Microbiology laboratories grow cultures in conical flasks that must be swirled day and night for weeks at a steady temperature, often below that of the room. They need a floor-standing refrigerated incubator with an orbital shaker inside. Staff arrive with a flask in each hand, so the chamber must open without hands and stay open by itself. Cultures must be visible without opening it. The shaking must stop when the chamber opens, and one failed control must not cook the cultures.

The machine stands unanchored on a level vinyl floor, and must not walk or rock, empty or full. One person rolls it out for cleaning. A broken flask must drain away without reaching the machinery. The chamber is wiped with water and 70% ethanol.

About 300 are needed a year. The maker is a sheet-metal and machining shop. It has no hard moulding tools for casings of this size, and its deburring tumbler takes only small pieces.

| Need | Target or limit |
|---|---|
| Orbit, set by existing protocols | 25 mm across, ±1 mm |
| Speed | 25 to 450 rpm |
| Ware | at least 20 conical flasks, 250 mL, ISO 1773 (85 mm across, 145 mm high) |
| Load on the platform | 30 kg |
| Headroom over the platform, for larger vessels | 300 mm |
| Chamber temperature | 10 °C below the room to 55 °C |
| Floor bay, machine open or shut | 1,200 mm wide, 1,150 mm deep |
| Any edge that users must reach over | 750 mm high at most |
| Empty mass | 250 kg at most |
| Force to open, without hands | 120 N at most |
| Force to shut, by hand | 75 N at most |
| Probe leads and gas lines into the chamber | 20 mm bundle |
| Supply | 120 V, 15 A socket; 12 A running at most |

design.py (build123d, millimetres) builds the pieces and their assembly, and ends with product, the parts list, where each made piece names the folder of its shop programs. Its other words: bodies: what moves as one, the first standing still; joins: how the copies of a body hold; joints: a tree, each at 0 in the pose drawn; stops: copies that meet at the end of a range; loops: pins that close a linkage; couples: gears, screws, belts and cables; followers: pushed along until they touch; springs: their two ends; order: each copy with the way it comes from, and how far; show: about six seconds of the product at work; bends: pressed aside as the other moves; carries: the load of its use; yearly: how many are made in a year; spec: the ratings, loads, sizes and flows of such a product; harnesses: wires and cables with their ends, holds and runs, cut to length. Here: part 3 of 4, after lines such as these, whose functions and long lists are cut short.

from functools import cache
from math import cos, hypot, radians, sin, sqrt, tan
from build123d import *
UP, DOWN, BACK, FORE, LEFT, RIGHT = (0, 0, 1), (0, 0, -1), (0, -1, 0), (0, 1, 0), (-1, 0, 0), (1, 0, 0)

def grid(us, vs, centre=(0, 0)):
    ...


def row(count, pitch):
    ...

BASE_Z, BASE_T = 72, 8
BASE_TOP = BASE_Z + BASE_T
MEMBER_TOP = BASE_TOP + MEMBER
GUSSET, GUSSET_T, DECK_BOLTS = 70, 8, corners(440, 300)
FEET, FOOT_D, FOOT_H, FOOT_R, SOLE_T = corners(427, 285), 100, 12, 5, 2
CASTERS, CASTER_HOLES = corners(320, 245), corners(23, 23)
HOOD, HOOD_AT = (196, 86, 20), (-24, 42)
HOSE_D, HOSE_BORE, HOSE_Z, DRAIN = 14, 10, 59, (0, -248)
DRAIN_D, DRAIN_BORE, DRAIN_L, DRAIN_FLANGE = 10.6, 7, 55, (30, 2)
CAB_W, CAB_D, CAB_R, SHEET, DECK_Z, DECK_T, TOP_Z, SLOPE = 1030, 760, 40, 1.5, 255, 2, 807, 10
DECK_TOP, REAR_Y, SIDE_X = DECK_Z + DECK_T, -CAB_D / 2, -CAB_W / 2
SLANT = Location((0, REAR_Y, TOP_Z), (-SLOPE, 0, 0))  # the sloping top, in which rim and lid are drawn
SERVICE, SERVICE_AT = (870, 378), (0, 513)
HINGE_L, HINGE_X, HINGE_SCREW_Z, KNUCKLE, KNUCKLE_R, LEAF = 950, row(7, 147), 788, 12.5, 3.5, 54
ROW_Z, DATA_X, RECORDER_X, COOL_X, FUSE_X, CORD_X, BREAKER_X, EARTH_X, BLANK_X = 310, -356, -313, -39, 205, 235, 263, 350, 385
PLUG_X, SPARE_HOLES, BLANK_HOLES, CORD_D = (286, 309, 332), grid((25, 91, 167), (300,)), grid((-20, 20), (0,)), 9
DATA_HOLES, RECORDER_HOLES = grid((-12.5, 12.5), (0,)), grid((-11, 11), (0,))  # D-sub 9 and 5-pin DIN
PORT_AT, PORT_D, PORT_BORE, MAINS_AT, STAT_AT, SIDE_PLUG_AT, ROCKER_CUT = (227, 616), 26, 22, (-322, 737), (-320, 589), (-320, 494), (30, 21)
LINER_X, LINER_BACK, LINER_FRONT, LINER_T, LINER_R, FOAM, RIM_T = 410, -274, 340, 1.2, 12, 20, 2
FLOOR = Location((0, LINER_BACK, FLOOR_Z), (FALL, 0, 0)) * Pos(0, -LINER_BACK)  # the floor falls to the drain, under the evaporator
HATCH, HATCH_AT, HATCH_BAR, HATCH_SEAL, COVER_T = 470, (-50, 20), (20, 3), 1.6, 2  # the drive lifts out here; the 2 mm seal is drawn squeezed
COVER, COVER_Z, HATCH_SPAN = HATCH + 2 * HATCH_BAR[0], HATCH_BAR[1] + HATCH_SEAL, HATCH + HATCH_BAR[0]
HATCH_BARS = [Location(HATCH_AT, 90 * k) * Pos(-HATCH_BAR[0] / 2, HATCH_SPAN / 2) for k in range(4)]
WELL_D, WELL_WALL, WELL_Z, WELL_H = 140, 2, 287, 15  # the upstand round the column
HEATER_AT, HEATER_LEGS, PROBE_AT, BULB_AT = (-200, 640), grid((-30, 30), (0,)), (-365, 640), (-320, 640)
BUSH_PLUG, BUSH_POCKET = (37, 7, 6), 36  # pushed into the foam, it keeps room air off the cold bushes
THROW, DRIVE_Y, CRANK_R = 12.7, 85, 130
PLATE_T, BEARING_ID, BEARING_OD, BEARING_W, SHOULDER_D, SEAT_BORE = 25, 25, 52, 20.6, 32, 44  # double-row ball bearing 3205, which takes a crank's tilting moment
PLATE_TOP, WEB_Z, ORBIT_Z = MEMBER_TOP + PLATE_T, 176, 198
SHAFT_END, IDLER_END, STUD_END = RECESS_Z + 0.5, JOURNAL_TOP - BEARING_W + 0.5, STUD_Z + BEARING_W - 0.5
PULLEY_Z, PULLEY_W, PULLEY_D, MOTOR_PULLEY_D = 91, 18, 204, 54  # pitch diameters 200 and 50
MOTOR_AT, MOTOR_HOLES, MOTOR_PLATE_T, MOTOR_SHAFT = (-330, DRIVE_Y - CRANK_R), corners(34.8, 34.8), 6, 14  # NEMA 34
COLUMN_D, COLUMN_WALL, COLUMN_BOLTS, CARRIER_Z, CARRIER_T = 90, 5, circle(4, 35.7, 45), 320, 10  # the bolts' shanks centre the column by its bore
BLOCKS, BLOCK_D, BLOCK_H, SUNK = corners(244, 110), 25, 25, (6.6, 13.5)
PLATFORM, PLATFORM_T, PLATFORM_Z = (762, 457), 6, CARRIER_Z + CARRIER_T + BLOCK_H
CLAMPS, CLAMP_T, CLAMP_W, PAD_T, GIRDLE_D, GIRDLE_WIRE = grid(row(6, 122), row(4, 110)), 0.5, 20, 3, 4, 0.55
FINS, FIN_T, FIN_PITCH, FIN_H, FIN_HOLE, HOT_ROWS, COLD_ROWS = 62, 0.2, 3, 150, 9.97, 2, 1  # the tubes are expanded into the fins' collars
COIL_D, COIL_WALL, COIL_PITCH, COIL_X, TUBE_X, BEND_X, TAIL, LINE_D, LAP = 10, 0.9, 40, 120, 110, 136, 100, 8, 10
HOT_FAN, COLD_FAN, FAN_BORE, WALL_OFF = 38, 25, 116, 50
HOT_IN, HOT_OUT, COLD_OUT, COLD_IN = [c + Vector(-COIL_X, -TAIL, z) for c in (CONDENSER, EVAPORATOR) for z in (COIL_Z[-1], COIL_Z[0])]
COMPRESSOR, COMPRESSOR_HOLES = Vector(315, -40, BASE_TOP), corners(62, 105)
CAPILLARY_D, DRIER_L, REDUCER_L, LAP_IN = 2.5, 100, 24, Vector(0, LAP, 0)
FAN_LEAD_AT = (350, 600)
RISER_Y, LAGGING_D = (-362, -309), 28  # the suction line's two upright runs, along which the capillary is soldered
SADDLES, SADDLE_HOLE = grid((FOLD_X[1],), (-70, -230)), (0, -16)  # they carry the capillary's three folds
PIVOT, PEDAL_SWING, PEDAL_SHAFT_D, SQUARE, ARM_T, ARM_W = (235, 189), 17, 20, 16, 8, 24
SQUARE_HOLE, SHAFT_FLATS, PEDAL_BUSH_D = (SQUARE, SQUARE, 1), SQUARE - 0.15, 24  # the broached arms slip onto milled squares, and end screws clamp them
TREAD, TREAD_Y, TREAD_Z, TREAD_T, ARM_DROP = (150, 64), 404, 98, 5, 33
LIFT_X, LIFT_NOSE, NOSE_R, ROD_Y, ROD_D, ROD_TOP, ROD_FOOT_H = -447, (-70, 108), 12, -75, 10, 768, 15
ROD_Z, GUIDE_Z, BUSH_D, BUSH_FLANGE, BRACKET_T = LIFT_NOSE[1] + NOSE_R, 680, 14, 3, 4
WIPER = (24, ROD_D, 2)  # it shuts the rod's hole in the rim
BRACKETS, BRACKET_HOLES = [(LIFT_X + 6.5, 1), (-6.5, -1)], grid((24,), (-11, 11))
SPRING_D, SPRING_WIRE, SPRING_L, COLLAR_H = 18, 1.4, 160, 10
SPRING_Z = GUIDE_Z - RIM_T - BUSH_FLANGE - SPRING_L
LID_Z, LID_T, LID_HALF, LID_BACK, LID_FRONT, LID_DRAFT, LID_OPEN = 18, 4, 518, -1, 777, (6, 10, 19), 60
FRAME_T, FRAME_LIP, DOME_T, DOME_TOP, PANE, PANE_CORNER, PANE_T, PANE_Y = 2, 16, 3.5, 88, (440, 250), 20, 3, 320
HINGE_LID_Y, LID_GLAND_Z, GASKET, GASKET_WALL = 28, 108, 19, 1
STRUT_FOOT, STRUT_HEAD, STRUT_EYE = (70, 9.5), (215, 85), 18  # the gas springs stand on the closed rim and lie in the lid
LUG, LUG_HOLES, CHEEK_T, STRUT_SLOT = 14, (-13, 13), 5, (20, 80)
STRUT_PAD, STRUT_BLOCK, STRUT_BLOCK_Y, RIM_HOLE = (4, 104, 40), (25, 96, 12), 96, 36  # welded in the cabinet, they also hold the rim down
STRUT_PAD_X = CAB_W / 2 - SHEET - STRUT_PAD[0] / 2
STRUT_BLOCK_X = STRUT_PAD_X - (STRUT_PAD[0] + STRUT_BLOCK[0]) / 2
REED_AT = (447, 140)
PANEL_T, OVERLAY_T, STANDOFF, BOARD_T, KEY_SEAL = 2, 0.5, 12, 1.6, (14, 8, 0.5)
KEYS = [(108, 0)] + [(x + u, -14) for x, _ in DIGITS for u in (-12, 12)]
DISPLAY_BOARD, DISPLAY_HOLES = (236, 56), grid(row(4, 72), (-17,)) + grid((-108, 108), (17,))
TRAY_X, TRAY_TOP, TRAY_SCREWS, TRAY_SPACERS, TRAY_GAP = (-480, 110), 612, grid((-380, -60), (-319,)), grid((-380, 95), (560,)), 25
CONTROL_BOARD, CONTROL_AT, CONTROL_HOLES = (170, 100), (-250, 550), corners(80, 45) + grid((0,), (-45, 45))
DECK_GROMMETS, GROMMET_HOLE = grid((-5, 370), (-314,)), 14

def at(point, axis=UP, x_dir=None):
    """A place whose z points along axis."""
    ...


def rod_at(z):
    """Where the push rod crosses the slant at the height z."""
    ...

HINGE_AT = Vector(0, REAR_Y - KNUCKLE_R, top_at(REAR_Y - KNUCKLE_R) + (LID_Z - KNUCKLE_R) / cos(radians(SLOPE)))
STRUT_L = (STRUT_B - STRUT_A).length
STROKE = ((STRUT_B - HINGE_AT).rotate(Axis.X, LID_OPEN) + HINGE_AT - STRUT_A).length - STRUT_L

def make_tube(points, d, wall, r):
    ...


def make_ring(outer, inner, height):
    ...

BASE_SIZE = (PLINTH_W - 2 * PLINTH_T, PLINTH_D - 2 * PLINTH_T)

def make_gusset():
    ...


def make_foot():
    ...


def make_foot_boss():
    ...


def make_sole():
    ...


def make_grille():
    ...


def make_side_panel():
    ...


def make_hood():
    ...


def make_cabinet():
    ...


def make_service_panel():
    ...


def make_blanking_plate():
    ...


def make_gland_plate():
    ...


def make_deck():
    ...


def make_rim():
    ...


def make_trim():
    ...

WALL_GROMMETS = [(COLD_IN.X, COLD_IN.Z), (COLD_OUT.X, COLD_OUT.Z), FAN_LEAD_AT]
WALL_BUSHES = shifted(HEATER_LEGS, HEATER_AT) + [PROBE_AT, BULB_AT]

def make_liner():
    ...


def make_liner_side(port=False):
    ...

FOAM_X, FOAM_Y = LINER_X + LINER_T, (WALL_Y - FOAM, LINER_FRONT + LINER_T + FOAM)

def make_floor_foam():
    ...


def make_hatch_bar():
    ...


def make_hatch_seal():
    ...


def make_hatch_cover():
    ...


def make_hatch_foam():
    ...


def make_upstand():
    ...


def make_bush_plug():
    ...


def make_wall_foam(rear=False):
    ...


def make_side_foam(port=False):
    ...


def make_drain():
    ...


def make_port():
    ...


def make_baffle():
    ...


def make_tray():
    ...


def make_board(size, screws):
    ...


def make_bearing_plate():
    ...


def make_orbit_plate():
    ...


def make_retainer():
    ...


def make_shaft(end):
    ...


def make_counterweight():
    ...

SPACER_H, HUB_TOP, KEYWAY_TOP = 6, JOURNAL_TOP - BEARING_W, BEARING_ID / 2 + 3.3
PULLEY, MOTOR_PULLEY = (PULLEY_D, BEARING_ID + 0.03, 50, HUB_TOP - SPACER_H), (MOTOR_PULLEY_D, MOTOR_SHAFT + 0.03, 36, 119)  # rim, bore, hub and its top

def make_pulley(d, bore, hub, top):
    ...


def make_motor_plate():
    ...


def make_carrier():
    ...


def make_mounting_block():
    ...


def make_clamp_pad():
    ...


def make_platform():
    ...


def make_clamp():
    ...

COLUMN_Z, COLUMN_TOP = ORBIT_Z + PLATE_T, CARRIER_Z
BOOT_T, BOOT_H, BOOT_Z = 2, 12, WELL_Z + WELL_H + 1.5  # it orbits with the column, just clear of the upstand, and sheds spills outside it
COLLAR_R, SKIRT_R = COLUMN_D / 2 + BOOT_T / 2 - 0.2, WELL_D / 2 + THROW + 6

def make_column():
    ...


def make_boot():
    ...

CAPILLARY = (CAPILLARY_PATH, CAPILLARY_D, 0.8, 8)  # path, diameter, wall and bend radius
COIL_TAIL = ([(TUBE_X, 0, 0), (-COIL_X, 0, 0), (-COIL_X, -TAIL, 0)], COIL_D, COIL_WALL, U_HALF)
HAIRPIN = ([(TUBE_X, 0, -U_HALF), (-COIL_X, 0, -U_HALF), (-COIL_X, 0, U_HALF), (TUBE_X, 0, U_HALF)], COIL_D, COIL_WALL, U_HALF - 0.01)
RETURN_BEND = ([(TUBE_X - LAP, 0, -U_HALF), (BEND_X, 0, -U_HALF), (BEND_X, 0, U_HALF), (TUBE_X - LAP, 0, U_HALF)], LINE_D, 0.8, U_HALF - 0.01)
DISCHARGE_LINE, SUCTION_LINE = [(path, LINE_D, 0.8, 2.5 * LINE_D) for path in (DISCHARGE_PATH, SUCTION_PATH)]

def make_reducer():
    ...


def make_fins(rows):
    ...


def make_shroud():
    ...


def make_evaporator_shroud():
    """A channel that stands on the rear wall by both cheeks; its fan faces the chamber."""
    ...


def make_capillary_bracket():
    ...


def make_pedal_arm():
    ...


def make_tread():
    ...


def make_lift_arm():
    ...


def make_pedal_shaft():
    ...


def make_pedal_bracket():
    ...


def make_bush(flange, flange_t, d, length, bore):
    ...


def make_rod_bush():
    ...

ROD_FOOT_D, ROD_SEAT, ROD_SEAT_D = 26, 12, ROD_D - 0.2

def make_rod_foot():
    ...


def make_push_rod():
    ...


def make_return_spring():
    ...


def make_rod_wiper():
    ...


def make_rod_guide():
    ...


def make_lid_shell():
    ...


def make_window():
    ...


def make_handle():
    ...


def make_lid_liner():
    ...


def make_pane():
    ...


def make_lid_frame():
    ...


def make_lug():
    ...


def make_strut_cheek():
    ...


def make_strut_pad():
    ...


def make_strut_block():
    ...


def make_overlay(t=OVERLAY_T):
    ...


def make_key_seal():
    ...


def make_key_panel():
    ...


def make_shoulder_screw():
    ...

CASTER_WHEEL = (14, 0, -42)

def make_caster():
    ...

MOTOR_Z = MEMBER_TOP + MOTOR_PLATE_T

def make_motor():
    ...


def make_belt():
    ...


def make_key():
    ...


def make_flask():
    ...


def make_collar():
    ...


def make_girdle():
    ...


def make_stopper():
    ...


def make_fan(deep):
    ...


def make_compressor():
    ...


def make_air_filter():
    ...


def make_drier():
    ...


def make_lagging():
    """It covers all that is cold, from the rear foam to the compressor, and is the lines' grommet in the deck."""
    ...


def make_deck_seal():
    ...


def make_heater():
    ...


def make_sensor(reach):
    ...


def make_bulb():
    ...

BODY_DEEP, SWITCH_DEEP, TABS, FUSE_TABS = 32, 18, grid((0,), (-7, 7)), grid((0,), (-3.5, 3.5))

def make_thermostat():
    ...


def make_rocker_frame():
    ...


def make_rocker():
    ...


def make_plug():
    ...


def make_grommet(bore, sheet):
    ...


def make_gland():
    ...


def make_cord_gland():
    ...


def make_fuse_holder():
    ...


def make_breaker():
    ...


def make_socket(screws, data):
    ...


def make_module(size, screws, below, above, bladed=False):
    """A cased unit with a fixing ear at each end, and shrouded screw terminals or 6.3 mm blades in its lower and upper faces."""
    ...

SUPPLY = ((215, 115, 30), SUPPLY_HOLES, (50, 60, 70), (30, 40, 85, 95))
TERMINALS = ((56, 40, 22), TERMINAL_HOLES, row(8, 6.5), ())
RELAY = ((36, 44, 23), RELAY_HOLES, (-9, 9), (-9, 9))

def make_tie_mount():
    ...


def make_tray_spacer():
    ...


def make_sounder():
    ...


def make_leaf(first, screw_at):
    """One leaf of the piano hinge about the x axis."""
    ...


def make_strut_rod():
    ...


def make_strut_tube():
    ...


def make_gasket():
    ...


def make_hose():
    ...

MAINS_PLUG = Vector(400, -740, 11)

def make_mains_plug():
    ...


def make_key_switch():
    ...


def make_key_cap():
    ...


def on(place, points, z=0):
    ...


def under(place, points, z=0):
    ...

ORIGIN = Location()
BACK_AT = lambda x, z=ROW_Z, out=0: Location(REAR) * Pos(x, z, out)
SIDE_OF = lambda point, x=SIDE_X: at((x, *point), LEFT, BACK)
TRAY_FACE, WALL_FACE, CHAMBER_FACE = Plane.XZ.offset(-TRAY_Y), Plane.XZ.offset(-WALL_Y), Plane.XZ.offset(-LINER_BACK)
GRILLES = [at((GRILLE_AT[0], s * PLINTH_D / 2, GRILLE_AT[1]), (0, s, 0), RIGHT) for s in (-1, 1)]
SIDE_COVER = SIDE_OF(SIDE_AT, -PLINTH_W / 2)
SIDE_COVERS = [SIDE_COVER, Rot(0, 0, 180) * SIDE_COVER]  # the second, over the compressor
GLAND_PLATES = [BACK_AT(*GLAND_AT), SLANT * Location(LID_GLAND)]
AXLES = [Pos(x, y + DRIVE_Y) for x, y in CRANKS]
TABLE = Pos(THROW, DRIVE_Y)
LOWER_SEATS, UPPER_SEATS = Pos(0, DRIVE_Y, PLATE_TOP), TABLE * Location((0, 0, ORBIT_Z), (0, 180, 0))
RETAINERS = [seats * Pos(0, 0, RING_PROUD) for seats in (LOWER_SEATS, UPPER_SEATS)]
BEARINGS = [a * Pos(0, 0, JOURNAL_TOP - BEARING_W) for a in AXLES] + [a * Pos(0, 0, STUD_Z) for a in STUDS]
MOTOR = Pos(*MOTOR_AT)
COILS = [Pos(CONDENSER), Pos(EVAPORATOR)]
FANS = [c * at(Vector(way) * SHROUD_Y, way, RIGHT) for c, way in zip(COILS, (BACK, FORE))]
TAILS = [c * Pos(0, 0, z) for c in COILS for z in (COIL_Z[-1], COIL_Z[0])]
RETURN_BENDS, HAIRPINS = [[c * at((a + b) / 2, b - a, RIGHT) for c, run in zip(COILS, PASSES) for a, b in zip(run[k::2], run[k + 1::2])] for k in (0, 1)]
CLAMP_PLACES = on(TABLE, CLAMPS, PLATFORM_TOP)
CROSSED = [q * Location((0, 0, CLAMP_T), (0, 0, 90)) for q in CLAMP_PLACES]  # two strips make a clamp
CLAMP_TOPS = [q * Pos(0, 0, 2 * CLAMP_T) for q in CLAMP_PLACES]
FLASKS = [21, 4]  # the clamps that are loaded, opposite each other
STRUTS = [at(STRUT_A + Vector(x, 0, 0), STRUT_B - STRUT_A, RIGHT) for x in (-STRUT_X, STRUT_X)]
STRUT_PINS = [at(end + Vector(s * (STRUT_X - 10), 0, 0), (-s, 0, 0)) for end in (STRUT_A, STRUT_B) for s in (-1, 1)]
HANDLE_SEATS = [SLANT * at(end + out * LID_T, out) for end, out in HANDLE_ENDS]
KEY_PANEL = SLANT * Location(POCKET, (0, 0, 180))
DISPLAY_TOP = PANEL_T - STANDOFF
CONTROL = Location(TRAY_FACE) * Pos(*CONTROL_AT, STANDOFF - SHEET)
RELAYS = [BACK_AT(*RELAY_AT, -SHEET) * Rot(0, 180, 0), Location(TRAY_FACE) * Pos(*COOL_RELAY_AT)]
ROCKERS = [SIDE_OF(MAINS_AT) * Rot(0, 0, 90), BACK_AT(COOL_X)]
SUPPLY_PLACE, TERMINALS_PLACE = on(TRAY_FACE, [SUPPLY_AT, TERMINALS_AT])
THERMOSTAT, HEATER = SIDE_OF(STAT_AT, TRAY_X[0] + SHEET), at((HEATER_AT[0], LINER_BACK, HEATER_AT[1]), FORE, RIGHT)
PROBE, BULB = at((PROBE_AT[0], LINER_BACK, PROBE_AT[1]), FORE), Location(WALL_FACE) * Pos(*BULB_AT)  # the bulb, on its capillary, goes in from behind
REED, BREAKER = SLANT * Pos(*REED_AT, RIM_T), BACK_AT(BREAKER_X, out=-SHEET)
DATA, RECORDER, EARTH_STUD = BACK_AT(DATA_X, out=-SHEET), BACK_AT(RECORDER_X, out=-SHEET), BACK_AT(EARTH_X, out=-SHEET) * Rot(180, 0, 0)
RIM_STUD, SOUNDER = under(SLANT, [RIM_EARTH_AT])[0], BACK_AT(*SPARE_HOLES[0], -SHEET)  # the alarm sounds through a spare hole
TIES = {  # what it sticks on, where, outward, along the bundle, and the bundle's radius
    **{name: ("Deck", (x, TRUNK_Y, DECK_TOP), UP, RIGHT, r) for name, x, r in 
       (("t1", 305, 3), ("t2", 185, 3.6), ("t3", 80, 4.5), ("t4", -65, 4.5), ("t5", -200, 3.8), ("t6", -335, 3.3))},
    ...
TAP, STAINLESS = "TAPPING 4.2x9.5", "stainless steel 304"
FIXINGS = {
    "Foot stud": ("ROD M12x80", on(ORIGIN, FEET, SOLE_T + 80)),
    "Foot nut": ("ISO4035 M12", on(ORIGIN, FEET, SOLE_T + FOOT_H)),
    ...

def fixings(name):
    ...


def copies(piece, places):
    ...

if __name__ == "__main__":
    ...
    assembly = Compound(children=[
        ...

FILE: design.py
        *copies(make_gusset(), [r * Pos(BASE_SIZE[0] / 2, BASE_SIZE[1] / 2) for r in (Location((0, 0, DECK_Z - GUSSET_T / 2), a) for a in ((0, 0, 0), (180, 0, 0), (0, 180, 0), (0, 0, 180)))]),  # Gusset
        *copies(make_foot_boss(), under(ORIGIN, FEET, BASE_Z)),  # Foot boss
        *copies(make_foot(), on(ORIGIN, FEET, SOLE_T)),  # Foot
        *copies(make_sole(), on(ORIGIN, FEET)),  # Sole
        *copies(make_caster(), on(ORIGIN, CASTERS, BASE_Z)),  # Caster
        *copies(make_ring(50, 8.2, 20), [q * at(Vector(CASTER_WHEEL) - (0, 10, 0), FORE) for q in on(ORIGIN, CASTERS, BASE_Z)]),  # Caster wheel
        *copies(make_grille(), GRILLES),  # Grille
        *copies(make_side_panel(), SIDE_COVERS),  # Side panel
        SIDE_COVER * Pos(-HOOD_AT[0], HOOD_AT[1], SHEET) * make_hood(),  # Hood-1
        Pos(0, 0, PLATE_TOP) * make_bearing_plate(),  # Bearing plate-1
        UPPER_SEATS * make_orbit_plate(),  # Orbit plate-1
        *copies(make_retainer(), RETAINERS),  # Retainer
        *copies(make_ring(BEARING_OD, 34.2, BEARING_W), BEARINGS),  # Outer ring
        *copies(make_ring(33.6, BEARING_ID, BEARING_W), BEARINGS),  # Inner ring
        AXLES[0] * make_shaft(SHAFT_END),  # Drive shaft-1
        *copies(make_shaft(IDLER_END), AXLES[1:]),  # Idler shaft
        *copies(make_counterweight(), [a * Pos(0, 0, WEB_Z) for a in AXLES]),  # Counterweight
        AXLES[0] * make_key(),  # Key-1
        AXLES[0] * make_pulley(*PULLEY),  # Pulley-1
        AXLES[0] * Pos(0, 0, HUB_TOP - SPACER_H) * make_ring(SHOULDER_D, BEARING_ID + 0.2, SPACER_H),  # Spacer-1
        AXLES[0] * make_belt(),  # Belt-1
        Pos(MOTOR_AT[0], 0, MEMBER_TOP) * make_motor_plate(),  # Motor plate-1
        MOTOR * Pos(0, 0, MOTOR_Z) * make_motor(),  # Motor-1
        MOTOR * Pos(0, 0, PULLEY_Z) * make_ring(MOTOR_SHAFT, 0, MOTOR_Z + 60 - PULLEY_Z - 0.1),  # Motor shaft-1
        MOTOR * make_pulley(*MOTOR_PULLEY),  # Motor pulley-1
        TABLE * Pos(0, 0, COLUMN_Z) * make_column(),  # Column-1
        TABLE * Pos(0, 0, BOOT_Z + BOOT_H - 9) * make_ring(2 * COLLAR_R + BOOT_T + 0.8, 2 * COLLAR_R + BOOT_T - 0.4, 9),  # Boot clip-1
        TABLE * Pos(0, 0, BOOT_Z) * make_boot(),  # Boot-1
        *copies(make_hatch_bar(), [FLOOR * q * Pos(0, 0, HATCH_BAR[1] / 2) for q in HATCH_BARS]),  # Hatch bar
        FLOOR * Pos(0, 0, HATCH_BAR[1]) * make_hatch_seal(),  # Hatch seal-1
        FLOOR * Pos(0, 0, COVER_Z) * make_hatch_cover(),  # Hatch cover-1
        FLOOR * Pos(0, 0, COVER_Z - FOAM) * make_hatch_foam(),  # Hatch foam-1
        Pos(0, DRIVE_Y, WELL_Z) * make_upstand(),  # Upstand-1
        TABLE * Pos(0, 0, CARRIER_Z) * make_carrier(),  # Carrier-1
        *copies(make_mounting_block(), on(TABLE, BLOCKS, CARRIER_Z + CARRIER_T)),  # Mounting block
        TABLE * Pos(0, 0, PLATFORM_Z) * make_platform(),  # Platform-1
        *copies(make_clamp(), CLAMP_PLACES + CROSSED),  # Clamp
        *copies(make_girdle(), CLAMP_PLACES),  # Girdle spring
        *copies(make_clamp_pad(), CLAMP_TOPS),  # Clamp pad
        *copies(make_flask(), [CLAMP_TOPS[k - 1] * Pos(0, 0, PAD_T) for k in FLASKS]),  # Flask
        *copies(make_pedal_bracket(), [Location((x, PIVOT[0], BASE_TOP), (0, 0, 90 - 90 * way)) for x, way in BRACKETS]),  # Pedal bracket
        *copies(make_bush(30, 2, PEDAL_BUSH_D, 8, PEDAL_SHAFT_D + 0.2), [at((x, *PIVOT), (-way, 0, 0)) for x, way in BRACKETS]),  # Pedal bush
        Pos(0, *PIVOT) * make_pedal_shaft(),  # Pedal shaft-1
        Pos(0, *PIVOT) * make_pedal_arm(),  # Pedal arm-1
        Pos(0, TREAD_Y, TREAD_Z) * make_tread(),  # Tread-1
        Pos(LIFT_X, *PIVOT) * make_lift_arm(),  # Lift arm-1
        Pos(LIFT_X, ROD_Y, ROD_Z) * make_rod_foot(),  # Rod foot-1
        Pos(LIFT_X, ROD_Y, ROD_Z + ROD_FOOT_H - ROD_SEAT) * make_push_rod(),  # Push rod-1
        Pos(LIFT_X, ROD_Y, SPRING_Z) * make_return_spring(),  # Return spring-1
        Pos(LIFT_X, ROD_Y, SPRING_Z - COLLAR_H) * make_collar(),  # Rod collar-1
        *copies(make_rod_bush(), under(ORIGIN, [(LIFT_X, ROD_Y)], DECK_Z) + under(ORIGIN, [(LIFT_X, ROD_Y)], GUIDE_Z - RIM_T)),  # Rod bush
        Pos(LIFT_X, ROD_Y, GUIDE_Z) * make_rod_guide(),  # Rod guide-1
        SLANT * Pos(*rod_at(RIM_T + WIPER[2] / 2), RIM_T) * make_rod_wiper(),  # Rod wiper-1
        Pos(COMPRESSOR) * make_compressor(),  # Compressor-1
        COILS[0] * make_fins(HOT_ROWS),  # Fin pack-1
        COILS[1] * make_fins(COLD_ROWS),  # Evaporator fin pack-1
        *copies(make_tube(*COIL_TAIL), TAILS),  # Coil tail
        *copies(make_tube(*HAIRPIN), HAIRPINS),  # Hairpin
        *copies(make_tube(*RETURN_BEND), RETURN_BENDS),  # Return bend
        COILS[0] * make_shroud(),  # Shroud-1
        COILS[1] * make_evaporator_shroud(),  # Evaporator shroud-1
        FANS[0] * make_fan(HOT_FAN),  # Condenser fan-1
        FANS[1] * make_fan(COLD_FAN),  # Fan-1
        Pos(0, 0, 0) * make_tube(*DISCHARGE_LINE),  # Discharge line-1
        Pos(0, 0, 0) * make_tube(*SUCTION_LINE),  # Suction line-1
        Pos(0, 0, 0) * make_tube(*CAPILLARY),  # Capillary-1
        *copies(make_capillary_bracket(), on(ORIGIN, SADDLES, BASE_TOP)),  # Capillary bracket
        Pos(0, 0, 0) * make_lagging(),  # Lagging-1
        Pos(COLD_IN.X, RISER_Y[1], DECK_TOP) * make_deck_seal(),  # Deck sealant-1
        at(HOT_OUT, BACK) * make_drier(),  # Drier-1
        GRILLES[1] * make_air_filter(),  # Air filter-1
        at(COLD_IN + LAP_IN, BACK) * make_reducer(),  # Reducer-1
        Pos(0, 0, 0) * make_cabinet(),  # Cabinet-1
        Pos(0, 0, DECK_Z) * make_deck(),  # Deck-1
        Pos(0, 0, 0) * make_rim(),  # Rim-1
        SLANT * make_trim(),  # Trim-1
        Pos(0, 0, 0) * make_liner(),  # Liner-1
        Pos(LINER_X + LINER_T / 2, 0, 0) * make_liner_side(),  # Liner side-1
        Pos(-LINER_X - LINER_T / 2, 0, 0) * make_liner_side(True),  # Liner port side-1
        FLOOR * Pos(*DRAIN, -LINER_T - DRAIN_FLANGE[1]) * make_drain(),  # Drain-1
        Pos(0, 0, 0) * make_hose(),  # Hose-1
        FLOOR * Pos(*DRAIN, -54) * make_ring(HOSE_D + 1.6, HOSE_D - 0.4, 10),  # Hose clip-1
        FLOOR * Pos(0, 0, -LINER_T - FOAM) * make_floor_foam(),  # Floor foam-1
        Pos(0, 0, 0) * make_wall_foam(True),  # Rear foam-1
        Pos(0, 0, 0) * make_wall_foam(),  # Front foam-1

        Pos(FOAM_X + FOAM / 2, 0, 0) * make_side_foam(),  # Side foam-1
        Pos(-FOAM_X - FOAM / 2, 0, 0) * make_side_foam(True),  # Port foam-1
        SIDE_OF(PORT_AT) * make_port(),  # Port-1
        SIDE_OF(PORT_AT, SIDE_X + 9) * make_stopper(),  # Stopper-1
        Pos(0, 0, 0) * make_baffle(),  # Baffle-1
        HEATER * make_heater(),  # Heater-1
        PROBE * make_sensor(70),  # Probe-1
        BULB * make_bulb(),  # Thermostat bulb-1
        *copies(make_bush_plug(), on(WALL_FACE, WALL_BUSHES, FOAM - BUSH_PLUG[2])),  # Bush plug
        REED * make_sensor(0),  # Lid switch-1
        *copies(make_grommet(4, LINER_T), under(CHAMBER_FACE, [FAN_LEAD_AT])),  # Wall grommet
        *copies(make_bush(20, 3, GROMMET_HOLE, LINER_T, COIL_D), under(CHAMBER_FACE, WALL_GROMMETS[:2])),  # Sealant
        *copies(make_grommet(COIL_D, DECK_T), on(ORIGIN, DECK_GROMMETS, DECK_TOP)),  # Deck grommet
        *copies(make_strut_pad(), on(SLANT, grid((-STRUT_PAD_X, STRUT_PAD_X), (STRUT_BLOCK_Y,)), -STRUT_PAD[2] / 2 - 0.3)),  # Strut pad
        *copies(make_strut_block(), on(SLANT, grid((-STRUT_BLOCK_X, STRUT_BLOCK_X), (STRUT_BLOCK_Y,)), -STRUT_BLOCK[2] / 2)),  # Strut block
        *copies(make_strut_rod(), STRUTS),  # Strut rod
        *copies(make_strut_tube(), STRUTS),  # Strut tube
        *copies(make_shoulder_screw(), STRUT_PINS),  # Strut pin
        BACK_AT(*SERVICE_AT) * make_service_panel(),  # Service panel-1
        BACK_AT(BLANK_X) * make_blanking_plate(),  # Blanking plate-1
        *copies(make_gland_plate(), GLAND_PLATES),  # Gland plate
        *copies(make_gland(), [g * Pos(0, 0, SHEET) for g in GLAND_PLATES]),  # Gland
        BACK_AT(CORD_X) * make_cord_gland(),  # Cord gland-1
        Pos(MAINS_PLUG) * make_mains_plug(),  # Mains plug-1
        BACK_AT(FUSE_X) * make_fuse_holder(),  # Fuse holder-1
        BREAKER * make_breaker(),  # Breaker-1
        *copies(make_plug(), [*map(BACK_AT, PLUG_X), SIDE_OF(SIDE_PLUG_AT)]),  # Hole plug
        DATA * make_socket(DATA_HOLES, True),  # Data socket-1
        RECORDER * make_socket(RECORDER_HOLES, False),  # Recorder socket-1
        *copies(make_rocker_frame(), ROCKERS),  # Switch
        *copies(make_rocker(), ROCKERS),  # Rocker
        Pos(0, 0, 0) * make_tray(),  # Tray-1
        *copies(make_tray_spacer(), on(WALL_FACE, TRAY_SPACERS)),  # Tray spacer
        SOUNDER * make_sounder(),  # Sounder-1
        THERMOSTAT * make_thermostat(),  # Thermostat-1
        CONTROL * make_board(CONTROL_BOARD, CONTROL_HOLES),  # Control board-1
        SUPPLY_PLACE * make_module(*SUPPLY),  # Power supply-1
        TERMINALS_PLACE * make_module(*TERMINALS),  # Terminal block-1
        *copies(make_module(*RELAY, bladed=True), RELAYS),  # Relay
        *copies(make_tie_mount(), [at(point, out, way) for _, point, out, way, _ in TIES.values()]),  # Tie mount
        at(HINGE_AT, FORE, RIGHT) * make_leaf(0, HINGE_AT.Z - HINGE_SCREW_Z),  # Hinge leaf-1
        Location(HINGE_AT, (-SLOPE, 0, 0)) * make_leaf(1, HINGE_LID_Y - (SLANT.inverse() * Pos(HINGE_AT)).position.Y),  # Lid leaf-1
        SLANT * make_lid_shell(),  # Lid shell-1
        SLANT * make_window(),  # Window-1
        SLANT * make_handle(),  # Handle-1
        SLANT * make_lid_frame(),  # Lid frame-1
        SLANT * make_lid_liner(),  # Lid liner-1
        SLANT * Pos(0, PANE_Y, DOME_TOP) * make_pane(),  # Inner pane-1
        SLANT * make_gasket(),  # Gasket-1
        SLANT * Pos(*REED_AT, LID_Z - 3) * make_ring(12, 0, 3),  # Magnet-1
        *copies(make_lug(), on(SLANT, grid((-STRUT_BLOCK_X, STRUT_BLOCK_X), STRUT_FOOT[:1]), RIM_T + LUG / 2)),  # Strut lug
        *copies(make_strut_cheek(), on(SLANT, grid(row(2, 2 * STRUT_BLOCK_X - LUG + CHEEK_T), (0,)))),  # Strut cheek
        KEY_PANEL * make_key_panel(),  # Key panel-1
        KEY_PANEL * Pos(0, 0, PANEL_T) * make_overlay(),  # Overlay-1
        KEY_PANEL * Pos(0, 0, DISPLAY_TOP - BOARD_T) * make_board(DISPLAY_BOARD, DISPLAY_HOLES),  # Display board-1
        *copies(make_key_seal(), under(KEY_PANEL, KEYS)),  # Key seal
        *copies(make_key_switch(), on(KEY_PANEL, KEYS, DISPLAY_TOP)),  # Key switch
        *copies(make_key_cap(), on(KEY_PANEL, KEYS, DISPLAY_TOP)),  # Key cap
        *fixings("Foot stud"),  # Foot stud
        *fixings("Foot nut"),  # Foot nut
        *fixings("Foot locknut"),  # Foot locknut
        *fixings("Caster screw"),  # Caster screw
        *fixings("Retainer screw"),  # Retainer screw
        *fixings("Weight screw"),  # Weight screw
        *fixings("End washer"),  # End washer
        *fixings("End screw"),  # End screw
        *fixings("Drive bolt"),  # Drive bolt
        *fixings("Motor screw"),  # Motor screw
        *fixings("Set screw"),  # Set screw
        *fixings("Motor washer"),  # Motor washer
        *fixings("Motor bolt"),  # Motor bolt
        *fixings("Bracket screw"),  # Bracket screw
        *fixings("Pedal washer"),  # Pedal washer
        *fixings("Pedal screw"),  # Pedal screw
        *fixings("Compressor bolt"),  # Compressor bolt
        *fixings("Condenser screw"),  # Condenser screw
        *fixings("Condenser fan screw"),  # Condenser fan screw
        *fixings("Fan screw"),  # Fan screw
        *fixings("Evaporator screw"),  # Evaporator screw
        *fixings("Deck washer"),  # Deck washer
        *fixings("Deck bolt"),  # Deck bolt
        *fixings("Grille screw"),  # Grille screw
        *fixings("Side screw"),  # Side screw
        *fixings("Panel screw"),  # Panel screw
        *fixings("Gland screw"),  # Gland screw
        *fixings("Gland nut"),  # Gland nut
        *fixings("Blank screw"),  # Blank screw
        *fixings("Socket screw"),  # Socket screw
        *fixings("Relay screw"),  # Relay screw
        *fixings("Relay nut"),  # Relay nut
        *fixings("Earth screw"),  # Earth screw
        *fixings("Rim earth screw"),  # Rim earth screw
        *fixings("Earth washer"),  # Earth washer
        *fixings("Earth nut"),  # Earth nut
        *fixings("Earth locknut"),  # Earth locknut
        *fixings("Bush nut"),  # Bush nut
        *fixings("Neck nut"),  # Neck nut
        *fixings("Tray nut"),  # Tray nut
        *fixings("Tray screw"),  # Tray screw
        *fixings("Spacer screw"),  # Spacer screw
        *fixings("Module screw"),  # Module screw
        *fixings("Standoff"),  # Standoff
        *fixings("Board screw"),  # Board screw
        *fixings("Baffle screw"),  # Baffle screw
        *fixings("Hatch stud"),  # Hatch stud
        *fixings("Hatch nut"),  # Hatch nut
        *fixings("Column bolt"),  # Column bolt
        *fixings("Block screw"),  # Block screw
        *fixings("Platform screw"),  # Platform screw
        *fixings("Clamp screw"),  # Clamp screw
        *fixings("Hinge nut"),  # Hinge nut
        *fixings("Hinge washer"),  # Hinge washer
        *fixings("Hinge screw"),  # Hinge screw
        *fixings("Lug screw"),  # Lug screw
        *fixings("Lid liner screw"),  # Lid liner screw
        *fixings("Rim screw"),  # Rim screw
        *fixings("Handle washer"),  # Handle washer
        *fixings("Handle screw"),  # Handle screw
        *fixings("Lid gland screw"),  # Lid gland screw
        *fixings("Lid gland nut"),  # Lid gland nut
    ])


GREY, BLUE, BLACK, METAL = "#cfccc8 paint", "#a6c6ea plastic", "black plastic", "stainless steel"
MADE = [
    ("mild steel S235", GREY, "Plinth, Base, Front member, Rear member, Gusset, Strut pad, Strut block, Foot boss"),
    ("steel DC01", GREY, "Cabinet, Deck, Rod guide, Service panel, Blanking plate, Grille, Side panel, Hood"),
    ("mild steel S235", "zinc steel", "Foot, Bearing plate, Retainer, Counterweight, Motor plate, Pedal bracket, Lift arm"),
    ("mild steel S235", "black paint", "Pedal arm, Tread"),
    ("galvanised steel DX51D", "zinc steel", "Tray"),
    ("steel C45", "steel", "Drive shaft, Idler shaft"),
    (STAINLESS, METAL, "Rim, Liner, Liner side, Liner port side, Drain, Baffle, Shroud, Evaporator shroud, Capillary bracket, Strut lug, Strut cheek, "
                       "Hatch bar, Hatch cover, Upstand, Lid frame, Handle, Port, Gland plate, Pedal shaft, Push rod, Return spring"),
    ("stainless spring steel 301", METAL, "Clamp"),
    ("aluminium 6061-T6", "aluminium", "Orbit plate, Pulley, Motor pulley, Column, Carrier, Mounting block, Platform"),
    ("aluminium 5052-H32", "aluminium", "Key panel"),
    ("aluminium 3003-H14", "aluminium", "Fin pack, Evaporator fin pack"),
    ("copper", "copper", "Coil tail, Hairpin, Return bend, Discharge line, Suction line, Capillary, Reducer"),
    ("acetal (POM)", "white plastic", "Rod foot"),
    ("ABS", BLUE, "Lid shell"),
    ("ABS", "#5d6b80 plastic", "Lid liner"),
    ("acrylic", "smoked clear", "Window"),
    ("soda-lime glass", "clear", "Inner pane"),
    ("PET", "smoked clear", "Overlay"),
    ("rubber EPDM", "black rubber", "Sole, Boot, Clamp pad, Rod wiper"),
    ("silicone", "grey rubber", "Key seal, Bush plug"),
    ("foam", "#d8cf9f foam", "Floor foam, Rear foam, Front foam, Side foam, Port foam, Hatch foam"),
    ("FR4", "green", "Control board, Display board"),
]


def unit(name, finish, grams=None, material=None, **more):
    return {"bought": name, "finish": finish, **({"grams": grams} if grams else {}), **({"material": material} if material else {}), **more}


def thread(d, pitch, start, end, point=(0, 0), male=True):
    return {"male": male, "d": d, "pitch": pitch, "from": [*point, start], "to": [*point, end]}


def screwed(d, pitch, start, end):
    return {"threads": [thread(d, pitch, start, end)]}


CASTER, MOTOR_NAME = "swivel castor 50 mm, 100 kg", "brushless motor 24 V 150 W 2500 rpm with driver, NEMA 34"
HINGE, STRUT = "stainless piano hinge 950 x 108 x 1.5", f"gas spring 8/18, 480 N out and 625 N in, stroke 80, {STRUT_L + STROKE:.0f} between eyes"
ROCKER, KEY_NAME = "snap-in rocker switch 250 V 16 A, 30 x 21", "tactile switch 6 x 6 with cap, 2.5 N"
BEARING, COMPOUND = "double-row angular-contact ball bearing 3205 2RS C3, 25 x 52 x 20.6", "polyurethane sealing compound, put in after brazing"
BOUGHT = {
    "Caster": unit(CASTER, "zinc steel", 180), "Caster wheel": unit(CASTER, BLACK, 45),
    "Outer ring": unit(BEARING, "steel", 120, "bearing steel 100Cr6"), "Inner ring": unit(BEARING, "steel", 60, "bearing steel 100Cr6"),
    "Key": unit("parallel key DIN 6885 A 8x7x18", "steel"),
    "Spacer": unit("spacer sleeve 25 x 32 x 6", "steel"),
    "Belt": unit("V-belt Z 41.5, 10 x 6, pitch length 1072", "black rubber", material="rubber CR"),
    "Motor": unit(MOTOR_NAME, "black paint", 2800), "Motor shaft": unit(MOTOR_NAME, "steel"),
    "Flask": unit("conical flask 250 mL ISO 1773", "clear", 110, "borosilicate glass 3.3", prop=True),
    "Pedal bush": unit("flanged plain bush 20 x 24 x 8", BLACK, material="acetal (POM)"),
    "Rod bush": unit("split clip bush 10 x 14 for 2 mm sheet", BLACK, material="acetal (POM)"),
    "Rod collar": unit("shaft collar DIN 705 A 10", "zinc steel", threads=[{"male": False, "d": 5, "pitch": 0.8, "from": [0, -5, 5], "to": [0, -10, 5]}]),
    "Tie mount": unit("adhesive cable tie mount 19 x 19", "white plastic", material="ABS"),
    "Compressor": unit("hermetic compressor R134a 120 V 200 W with start relay, overload and access valve", "black paint", 7500),
    "Fan": unit("axial fan 120 x 25, 24 V 4 W, rated for air to 85 C", BLACK, 160), "Condenser fan": unit("axial fan 120 x 38, 24 V 7 W", BLACK, 250),
    "Lagging": unit("closed-cell pipe insulation 13 x 7.5, slit and glued, by the metre", "black foam", material="foam"),
    "Girdle spring": unit("stainless extension spring 0.55 x 4 x 180, hooked into a ring, pulling 4.7 N as fitted", METAL, 7, "stainless spring steel 301", flexible=True),
    "Drier": unit("spun copper filter drier 19 x 100", "copper", 45, "copper"),
    "Trim": unit("edge trim profile 9 x 9, by the metre", "black rubber", material="rubber EPDM"),
    "Gasket": unit("self-adhesive hollow D gasket 19 x 19 x 1, 40 Shore A, by the metre", "black rubber", material="silicone"),
    "Hatch seal": unit("EPDM sealing strip 20 x 2, by the metre", "black rubber", material="rubber EPDM"),
    "Hose": unit("silicone hose 10 x 14", "#e4e2d6 plastic", material="silicone", tube=HOSE_D),
    "Hose clip": unit("spring band hose clip 14", METAL, material=STAINLESS),
    "Boot clip": unit("worm-drive hose clip 80 to 100 x 9", METAL, material=STAINLESS),
    "Air filter": unit("washable filter mat 10 mm, 30 ppi", "black foam", material="foam"),
    "Tray spacer": unit("hexagon spacer M4 x 25, tapped through", "white plastic", material="PA6", threads=[thread(4, 0.7, 0, TRAY_GAP, male=False)]),
    "Sounder": unit("piezo sounder 24 V 10 mA, 23 x 10, with solder tags", BLACK, 4),
    "Stopper": unit("tapered rubber stopper No. 4, 26 to 20 x 25", "black rubber", material="rubber EPDM"),
    "Heater": unit("finned tubular heater 120 V 500 W with thermal fuse", METAL, 450, STAINLESS, threads=[thread(12, 1, 0, -14, q) for q in HEATER_LEGS]),
    "Probe": unit("NTC temperature probe 10k, M12", METAL, 30, STAINLESS, **screwed(12, 1, 0, -14)),
    "Thermostat bulb": unit("sensing bulb of the capillary thermostat, M12", METAL, 35, STAINLESS, **screwed(12, 1, 0, -14)),
    "Thermostat": unit("capillary thermostat 30 to 85 C, 250 V 16 A", "zinc steel", 70, **screwed(10, 1, 0, 9)),
    "Lid switch": unit("reed switch M12, 24 V", BLACK, 12, **screwed(12, 1, 0, -14)),
    "Magnet": {"bought": "MAGNET 12x3"},
    "Wall grommet": unit("grommet 4 x 14 x 1.2", "black rubber", material="rubber EPDM"),
    "Sealant": unit(COMPOUND, "grey plastic", material="polyurethane"), "Deck sealant": unit(COMPOUND, "grey plastic", material="polyurethane"),
    "Deck grommet": unit("grommet 10 x 14 x 2", "black rubber", material="rubber EPDM"),
    "Strut rod": unit(STRUT, "chrome", 90), "Strut tube": unit(STRUT, "black paint", 130),
    "Strut pin": unit("shoulder screw ISO 7379 8 x 20, M6", METAL, material=STAINLESS, **screwed(6, 1, -20, -31)),
    "Gland": unit("cable gland M20 for 10 mm cable", BLACK, 12, "PA6", **screwed(20, 1.5, 0, -9)),
    "Cord gland": unit("cable gland M20 with spiral bend guard", BLACK, 18, "PA6", **screwed(20, 1.5, 0, -9)),
    "Mains plug": unit("moulded mains plug NEMA 5-15P", BLACK, 45),
    "Fuse holder": unit("panel fuse holder 5 x 20 with fuse T 10 A", BLACK, 10, **screwed(12, 1, 0, -12)),
    "Breaker": unit("push-button thermal circuit breaker 5 A", "white plastic", 20, **screwed(10, 1, 0, 8)),
    "Hole plug": unit("snap-in hole plug 13", METAL, material="stainless spring steel 301", flexible=True),
    "Data socket": unit("D-sub 9 panel socket", "white plastic", 8, threads=[thread(3, 0.5, 0, -3, q, False) for q in DATA_HOLES]),
    "Recorder socket": unit("DIN 5-pin panel socket", BLACK, 8, threads=[thread(3, 0.5, 0, -3, q, False) for q in RECORDER_HOLES]),
    "Switch": unit(ROCKER, BLACK, 10, "PA6"), "Rocker": unit(ROCKER, BLACK, 3, "PA6"),
    "Power supply": unit("enclosed power supply 120 V to 24 V 200 W", "aluminium", 700),
    "Terminal block": unit("touch-safe distribution block, 2 x 4 ways, 250 V 20 A", "grey plastic", 60),
    "Relay": unit("solid-state relay 24 V in, 250 V 25 A, with 6.3 mm blades", BLACK, 90),
    "Hinge leaf": unit(HINGE, METAL, material=STAINLESS), "Lid leaf": unit(HINGE, METAL, material=STAINLESS),
    "Key switch": unit(KEY_NAME, BLACK, 0.3), "Key cap": unit(KEY_NAME, "grey plastic", 0.4),
}
PIECES = {name: {"folder": name.lower().replace(" ", "_"), "material": material, "finish": finish} for material, finish, names in MADE for name in names.split(", ")}
PIECES |= BOUGHT | {name: {"bought": standard, "finish": METAL} for name, (standard, _) in FIXINGS.items()}
PIECES["Gland nut"] = unit("gland locknut M20x1.5", BLACK, 3, "PA6", threads=[thread(20, 1.5, 0, 5, male=False)])
PIECES["Clamp"]["flexible"] = True
PIECES["Hinge nut"]["material"] = PIECES["Hatch stud"]["material"] = "hardened stainless steel 17-4PH"  # the kind that clinches into 304
COUNT = {name: len(places) for name, (_, places) in FIXINGS.items()} | {"Clamp": 2 * len(CLAMPS), "Clamp pad": len(CLAMPS), "Girdle spring": len(CLAMPS), "Tie mount": len(TIES)} | \
    dict.fromkeys(("Key switch", "Key cap", "Key seal"), len(KEYS)) | dict.fromkeys(("Gusset", "Foot boss", "Foot", "Sole", "Caster", "Caster wheel", "Mounting block", "Hatch bar", "Bush plug"), 4)


def n(name, first=None, last=None):
    """The names of a piece's copies: all, one, or a run."""
    return [f"{name}-{k}" for k in (range(first, (last or first) + 1) if first else range(1, COUNT.get(name, 1) + 1))]


def ones(names):
    return [name + "-1" for name in names.split(", ")]


def joined(kind, many, other):
    return [[a, b, kind] for a, b in zip(many, other if isinstance(other, list) else [other] * len(many))]


def put(names, way=None, travel=60, **more):
    return {"put": ones(names) if isinstance(names, str) else names, **({"from": list(way), "travel": travel} if way else {}), **more}


def group(name, steps, way=None, travel=60, **more):
    return [{"group": name, "steps": steps}, put(["@" + name], way, travel, **more)]


def along(place, sign=1):
    return tuple(Plane(place).z_dir * sign)


def bearings(first, way):
    return [put(n("Outer ring", k) + n("Inner ring", k), way) for k in range(first, first + 3)]


def coil_unit(shroud, fins, fan, way, through, bends):
    return [put(shroud), put(fins, UP, 160), put(through, LEFT, 230), put(bends, RIGHT), put(fan, UP, 160), put(n(fan + " screw"), way)]


def crank(k, shaft):
    return group(f"crank {k}", [put([shaft]), put(n("Counterweight", k), DOWN, 100), put(n("Weight screw", 2 * k - 1, 2 * k), UP)], UP, 120)


HOT_TUBES, HOT_BENDS = ["Coil tail-2", *n("Hairpin", 1, 3), "Coil tail-1"], n("Return bend", 1, 4)
COLD_TUBES, COLD_BENDS = ["Coil tail-4", "Hairpin-4", "Coil tail-3"], n("Return bend", 5, 6)
LOWER_STRIPS, UPPER_STRIPS = n("Clamp")[:len(CLAMPS)], n("Clamp")[len(CLAMPS):]
GRIPS = [[strips[c - 1], f"Flask-{k}"] for k, c in enumerate(FLASKS, 1) for strips in (LOWER_STRIPS, UPPER_STRIPS)]
SHAFTS = ["Drive shaft-1", *n("Idler shaft", 1, 2)]
LOCKED = [*zip(n("End screw"), SHAFTS * 2), *zip(n("Weight screw"), sorted(n("Counterweight", 1, 3) * 2)), *zip(n("Block screw"), n("Mounting block")),
          *zip(n("Retainer screw"), sorted(ones("Bearing plate, Orbit plate") * 6)), *zip(n("Column bolt"), ["Orbit plate-1"] * 4), ("Set screw-1", "Motor pulley-1"),
          *zip(n("Pedal screw"), ["Pedal shaft-1"] * 2), *zip(n("Handle screw"), ["Handle-1"] * 2), *zip(n("Strut pin", 1, 4), n("Strut lug", 1, 2) + n("Strut cheek", 1, 2)),
          *zip(n("Drive bolt"), ["Base-1"] * 4)]
TOP, INSIDE, LID_REAR = along(SLANT), along(SLANT, -1), along(GLAND_PLATES[1])
HATCH_WAY = [list(Vector(along(FLOOR)) * 32), [-20, 50, 0], [0, 0, 550]]
ORDER = [
    put("Plinth"), *group("base", [put("Base"), put(n("Foot boss"), DOWN)], UP, 250), put("Front member, Rear member", UP, 250), put(n("Gusset"), UP),
    *[put(n("Caster", k) + n("Caster wheel", k), DOWN, 100) for k in range(1, 5)], put(n("Caster screw"), DOWN, 100),
    put(n("Foot stud"), DOWN, 100), put(n("Foot locknut"), DOWN, 100), put(n("Foot nut"), DOWN), put(n("Foot"), DOWN), put(n("Sole"), DOWN),
    *group("drive", [
        put("Bearing plate"), *bearings(1, UP), put("Retainer", UP), put(n("Retainer screw", 1, 6), UP),
        *[step for k, shaft in enumerate(SHAFTS, 1) for step in crank(k, shaft)],
        *group("orbit plate", [put("Orbit plate"), *bearings(4, DOWN), put(n("Retainer", 2), DOWN), put(n("Retainer screw", 7, 12), DOWN)], UP),
        put("Spacer", DOWN), put("Key", path=[[10, 0, 0], [0, 0, -50]]), put("Pulley", DOWN),
        put(n("End washer", 1, 3), DOWN), put(n("End screw", 1, 3), DOWN), put(n("End washer", 4, 6), UP), put(n("End screw", 4, 6), UP)], UP, 250),
    put(n("Drive bolt"), UP, 250),
    *group("motor", [put("Motor plate"), put("Motor, Motor shaft", UP), put(n("Motor screw"), UP, 120), put("Motor pulley", DOWN), put("Set screw", RIGHT, 80)], UP, 250),
    put("Belt", in_place="wound"), put(n("Motor washer"), UP, 200), put(n("Motor bolt"), UP, 250),  # the endless belt is slipped on with the motor slid in
    *[step for k, way in ((1, LEFT), (2, RIGHT)) for step in group(f"pedal bracket {k}", [put(n("Pedal bracket", k)), put(n("Pedal bush", k), way)], UP, 250)],
    put(n("Bracket screw"), UP, 250),
    *group("pedal", [put("Pedal arm"), put("Tread", UP)], path=[[0, 60, -70], [0, 100, 0]]),
    put("Pedal shaft", LEFT, 520), put("Lift arm", path=[[-9, 0, 0], [0, 0, 250]]),
    put("Pedal washer", LEFT), put("Pedal screw", LEFT), put(n("Pedal washer", 2), path=[[5, 0, 0], [0, 0, 120]]), put(n("Pedal screw", 2), path=[[25, 0, 0], [0, 0, 120]]),
    *group("condenser", coil_unit("Shroud", "Fin pack", "Condenser fan", BACK, HOT_TUBES, HOT_BENDS), path=[[0, 0, 2], [0, -70, 0], [0, 0, 250]]),
    put(n("Capillary bracket", 1, 2), UP, 250), put(n("Condenser screw"), UP, 250),
    put("Compressor", UP, 250), put(n("Compressor bolt"), UP, 250),
    put("Drier", path=[[0, -12, 0], [25, 0, 0], [0, 0, 250]]), put("Capillary", path=[[0, -12, 0], [0, 0, 400]]), put("Reducer", FORE),
    put("Discharge line", path=[[0, -12, 0], [0, 0, 400]]), put("Suction line", path=[[0, -12, 0], [20, 0, 0], [0, 0, 400]]),
    *group("cabinet", [
        put("Cabinet"), *[step for k in (1, 2) for step in group(f"strut foot {k}", [put(n("Strut pad", k)), put(n("Strut block", k), UP)], UP, 100)],
        put("Deck", DOWN), put(n("Tray nut"), DOWN), put("Rod bush", DOWN), *group("rod guide", [put("Rod guide"), put(n("Rod bush", 2), DOWN)], UP, 200),
        put("Return spring", RIGHT), put("Rod collar", RIGHT), put("Push rod", UP, 720), put(n("Set screw", 2), BACK), put("Rod foot", DOWN),
        put(n("Deck grommet", 1, 2), UP, 600), put("Relay", FORE), put(n("Relay screw"), BACK), put(n("Relay nut"), FORE),
        put("Data socket, Recorder socket, Breaker, Sounder", FORE), put(n("Socket screw"), BACK), put(n("Neck nut", 2), BACK),
        put("Earth screw", BACK), put("Earth washer", FORE), put("Earth nut", FORE), put("Cord gland", BACK), put(n("Gland nut", 3), FORE), put("Fuse holder", BACK), put(n("Bush nut", 6), FORE),
        put(n("Hole plug", 1, 3), BACK), put(n("Hole plug", 4), LEFT), put(n("Switch", 2) + n("Rocker", 2), BACK), put("Blanking plate", BACK), put(n("Blank screw"), BACK),
        put(n("Tie mount", 1, 6), path=[[0, 0, 5], [0, 60, 0], [0, 0, 600]]), put(n("Tie mount", 7, 11), DOWN), put(n("Tie mount", 12, 16), FORE)], UP, 500),
    put(n("Deck washer"), UP, 600), put(n("Deck bolt"), UP, 600),
    *group("tray", [
        put("Tray"), put(n("Tie mount", 17, 21), BACK), put(n("Standoff", 1, 6), FORE), put("Control board", BACK), put(n("Board screw", 1, 6), BACK),
        put(ones("Power supply, Terminal block") + n("Relay", 2), BACK), put(n("Module screw"), BACK),
        put("Thermostat", path=[[40, 0, 0], [0, 0, 60]]), put("Neck nut", LEFT)], path=[[5, 0, 0], [0, 0, 60], [20, 120, 0], [0, 0, 540]]),
    put(n("Tray screw"), path=[[0, 0, 15], [0, -35, 0]]),
    *group("chamber", [
        put("Liner"), put("Liner side", RIGHT), put("Liner port side", LEFT), put("Drain", DOWN),
        *[step for k in range(1, 5) for step in group(f"hatch bar {k}", [put(n("Hatch bar", k)), put(n("Hatch stud", 4 * k - 3, 4 * k), along(FLOOR, -1))], UP, 550)], put("Rim", UP),
        put(n("Hinge nut", 1, 7), FORE), put("Floor foam", along(FLOOR, -1), 100), put("Rear foam", BACK), put("Front foam", FORE), put("Side foam", RIGHT), put("Port foam", LEFT),
        put("Wall grommet, Heater, Probe", FORE), put(n("Bush nut", 1, 3), BACK), put("Lid switch", TOP), put(n("Bush nut", 5), INSIDE),
        put(n("Tray spacer", 1, 2), BACK), put(n("Spacer screw", 1, 2), FORE),
        put("Rim earth screw", TOP), put(n("Earth washer", 2), INSIDE), put(n("Earth nut", 2), INSIDE)], UP, 650),
    put(n("Rim screw"), TOP), put(n("Spacer screw", 3, 4), BACK, 100), put("Thermostat bulb", BACK, 200), put(n("Bush nut", 4), path=[[0, 100, 0], [0, 0, 200]]),
    put(n("Bush plug"), BACK, 120), put("Rod wiper", UP),
    put("Port", LEFT, 130), put("Stopper", LEFT), put("Hose", in_place="threaded"), put("Hose clip", along="Hose-1"),
    *group("evaporator", coil_unit("Evaporator shroud", "Evaporator fin pack", "Fan", FORE, COLD_TUBES, COLD_BENDS), path=[[0, 70, 0], [0, 0, 450]]),
    put(n("Evaporator screw"), BACK, 150), put(n("Sealant", 1, 2), in_place="poured"), put("Lagging", in_place="wound"), put("Deck sealant", in_place="poured"),
    put("Hatch seal", path=HATCH_WAY), *group("hatch", [put("Hatch cover"), put("Upstand", UP), put("Hatch foam", DOWN)], path=HATCH_WAY),
    put(n("Hatch nut"), path=HATCH_WAY),
    put("Baffle", path=[[0, 110, 15], [0, 0, 550]]), put(n("Baffle screw", 1, 2), RIGHT), put(n("Baffle screw", 3, 4), LEFT),
    put("Column", UP, 600), put("Boot", UP, 600), put("Boot clip", UP, 600),
    *group("carrier", [put("Carrier"), put(n("Mounting block"), UP), put(n("Block screw"), DOWN)], UP, 550), put(n("Column bolt"), UP, 650),
    *group("platform", [put("Platform"), put(LOWER_STRIPS, UP), put(UPPER_STRIPS, UP, 100), put(n("Clamp screw"), UP, 100), put(n("Clamp pad"), UP, 100),
                        put(n("Girdle spring"), in_place="wound")], UP, 500),
    put(n("Platform screw"), UP, 500), put(n("Flask", 1, 2), UP, 500),
    *group("lid", [
        put("Lid shell"), put("Window", TOP), put("Handle", along(SLANT * Rot(-45, 0, 0)), 100),
        *[put(n(name, k), along(place), 25) for k, place in enumerate(HANDLE_SEATS, 1) for name in ("Handle washer", "Handle screw")],
        *group("key panel", [put("Key panel"), put(n("Standoff", 7, 12), TOP), put("Overlay", TOP), put(n("Key seal"), INSIDE)], TOP, 100),
        *group("display", [put("Display board"), *[put(n("Key switch", k) + n("Key cap", k), TOP) for k in range(1, len(KEYS) + 1)]], INSIDE, 150),
        put(n("Board screw", 7, 12), INSIDE, 150),
        *group("lid gland", [put(n("Gland plate", 2)), put(n("Gland", 2), LID_REAR), put(n("Gland nut", 2), along(GLAND_PLATES[1], -1))], LID_REAR),
        put(n("Lid gland screw"), LID_REAR), put(n("Lid gland nut"), along(GLAND_PLATES[1], -1)),
        *group("lid frame", [
            put("Lid frame"), put(n("Strut cheek", 1, 2), TOP), put(n("Hinge nut", 8, 14), TOP),
            *[step for k, inner, outer in ((1, RIGHT, LEFT), (2, LEFT, RIGHT)) for step in (
                put(n("Strut rod", k) + n("Strut tube", k), along(STRUTS[0]), 220), put(n("Strut pin", k + 2), inner), put(n("Strut pin", k), inner), put(n("Strut lug", k), outer))],
            put("Gasket, Magnet", INSIDE)], INSIDE, 120),
        *group("lid liner", [put("Lid liner"), put("Inner pane", TOP)], INSIDE, 120), put(n("Lid liner screw"), INSIDE),
        put("Hinge leaf, Lid leaf", DOWN), put(n("Hinge screw", 8, 14), INSIDE)], UP, 120),
    put(n("Hinge washer"), BACK), put(n("Hinge screw", 1, 7), BACK),
    *[put(n("Lug screw")[k::2], path=[list(Vector(INSIDE) * 30), [0, -20, 0], [200 * s, 0, 0], [0, 0, -105], [0, -80, 0]]) for k, s in enumerate((1, -1))], put("Switch, Rocker", LEFT),
    put("Trim", in_place="wound"),  # pressed on along the rim from the coil
    *group("gland", [put("Gland plate"), put("Gland", BACK), put("Gland nut", FORE)], BACK), put(n("Gland screw", 1, 4), BACK),
    put("Mains plug", BACK), *[put([nut], path=[[0, 20, 0], [0, 0, 60], [0, -50, 0]]) for nut in ("Earth nut-3", "Earth locknut-1")],
    put(n("Earth locknut", 2), path=[list(Vector(INSIDE) * 15), [-150, 0, 0], [0, 0, -120], [0, -60, 0]]),
    put("Service panel", BACK), put(n("Panel screw"), BACK),
    put("Grille", BACK), put(n("Grille screw", 1, 4), BACK), put("Air filter", FORE), put(n("Grille", 2), FORE), put(n("Grille screw", 5, 8), FORE),
    *group("side panel", [put("Side panel"), put("Hood", LEFT)], LEFT), put(n("Side screw", 1, 4), LEFT), put(n("Side panel", 2), RIGHT), put(n("Side screw", 5, 8), RIGHT),
]


def crank_body(k):
    return [SHAFTS[k - 1], *n("Counterweight", k), *n("Weight screw", 2 * k - 1, 2 * k), *[c for name in ("Inner ring", "End washer", "End screw") for j in (k, k + 3) for c in n(name, j)]]


def hinge(name, parent, body, point, axis, **more):
    return {"name": name, "type": "hinge", "on": parent, "moves": body, "at": list(point), "axis": list(axis), **more}


def slide(name, parent, body, point, axis, **more):
    return hinge(name, parent, body, point, axis, **more) | {"type": "slide"}


# Wiring

def spot(place, *point):
    return [round(v, 2) for v in (place * Pos(*point)).position]


def ends(copy, by, place, way, points):
    """Wire ends on a unit, from points and a way out in its own coordinates."""
    pins = {str(k): spot(place, *point) for k, point in enumerate(points, 1)}
    return {"on": copy, "by": by, "at": [sum(v) / len(v) for v in zip(*pins.values())], "out": list(Vector(spot(place, *way)) - place.position), "pins": pins}


def blades(copy, place, deep=BODY_DEEP, points=TABS):
    return ends(copy, "spade 6.3", place, DOWN, [(x, y, -deep) for x, y in points])
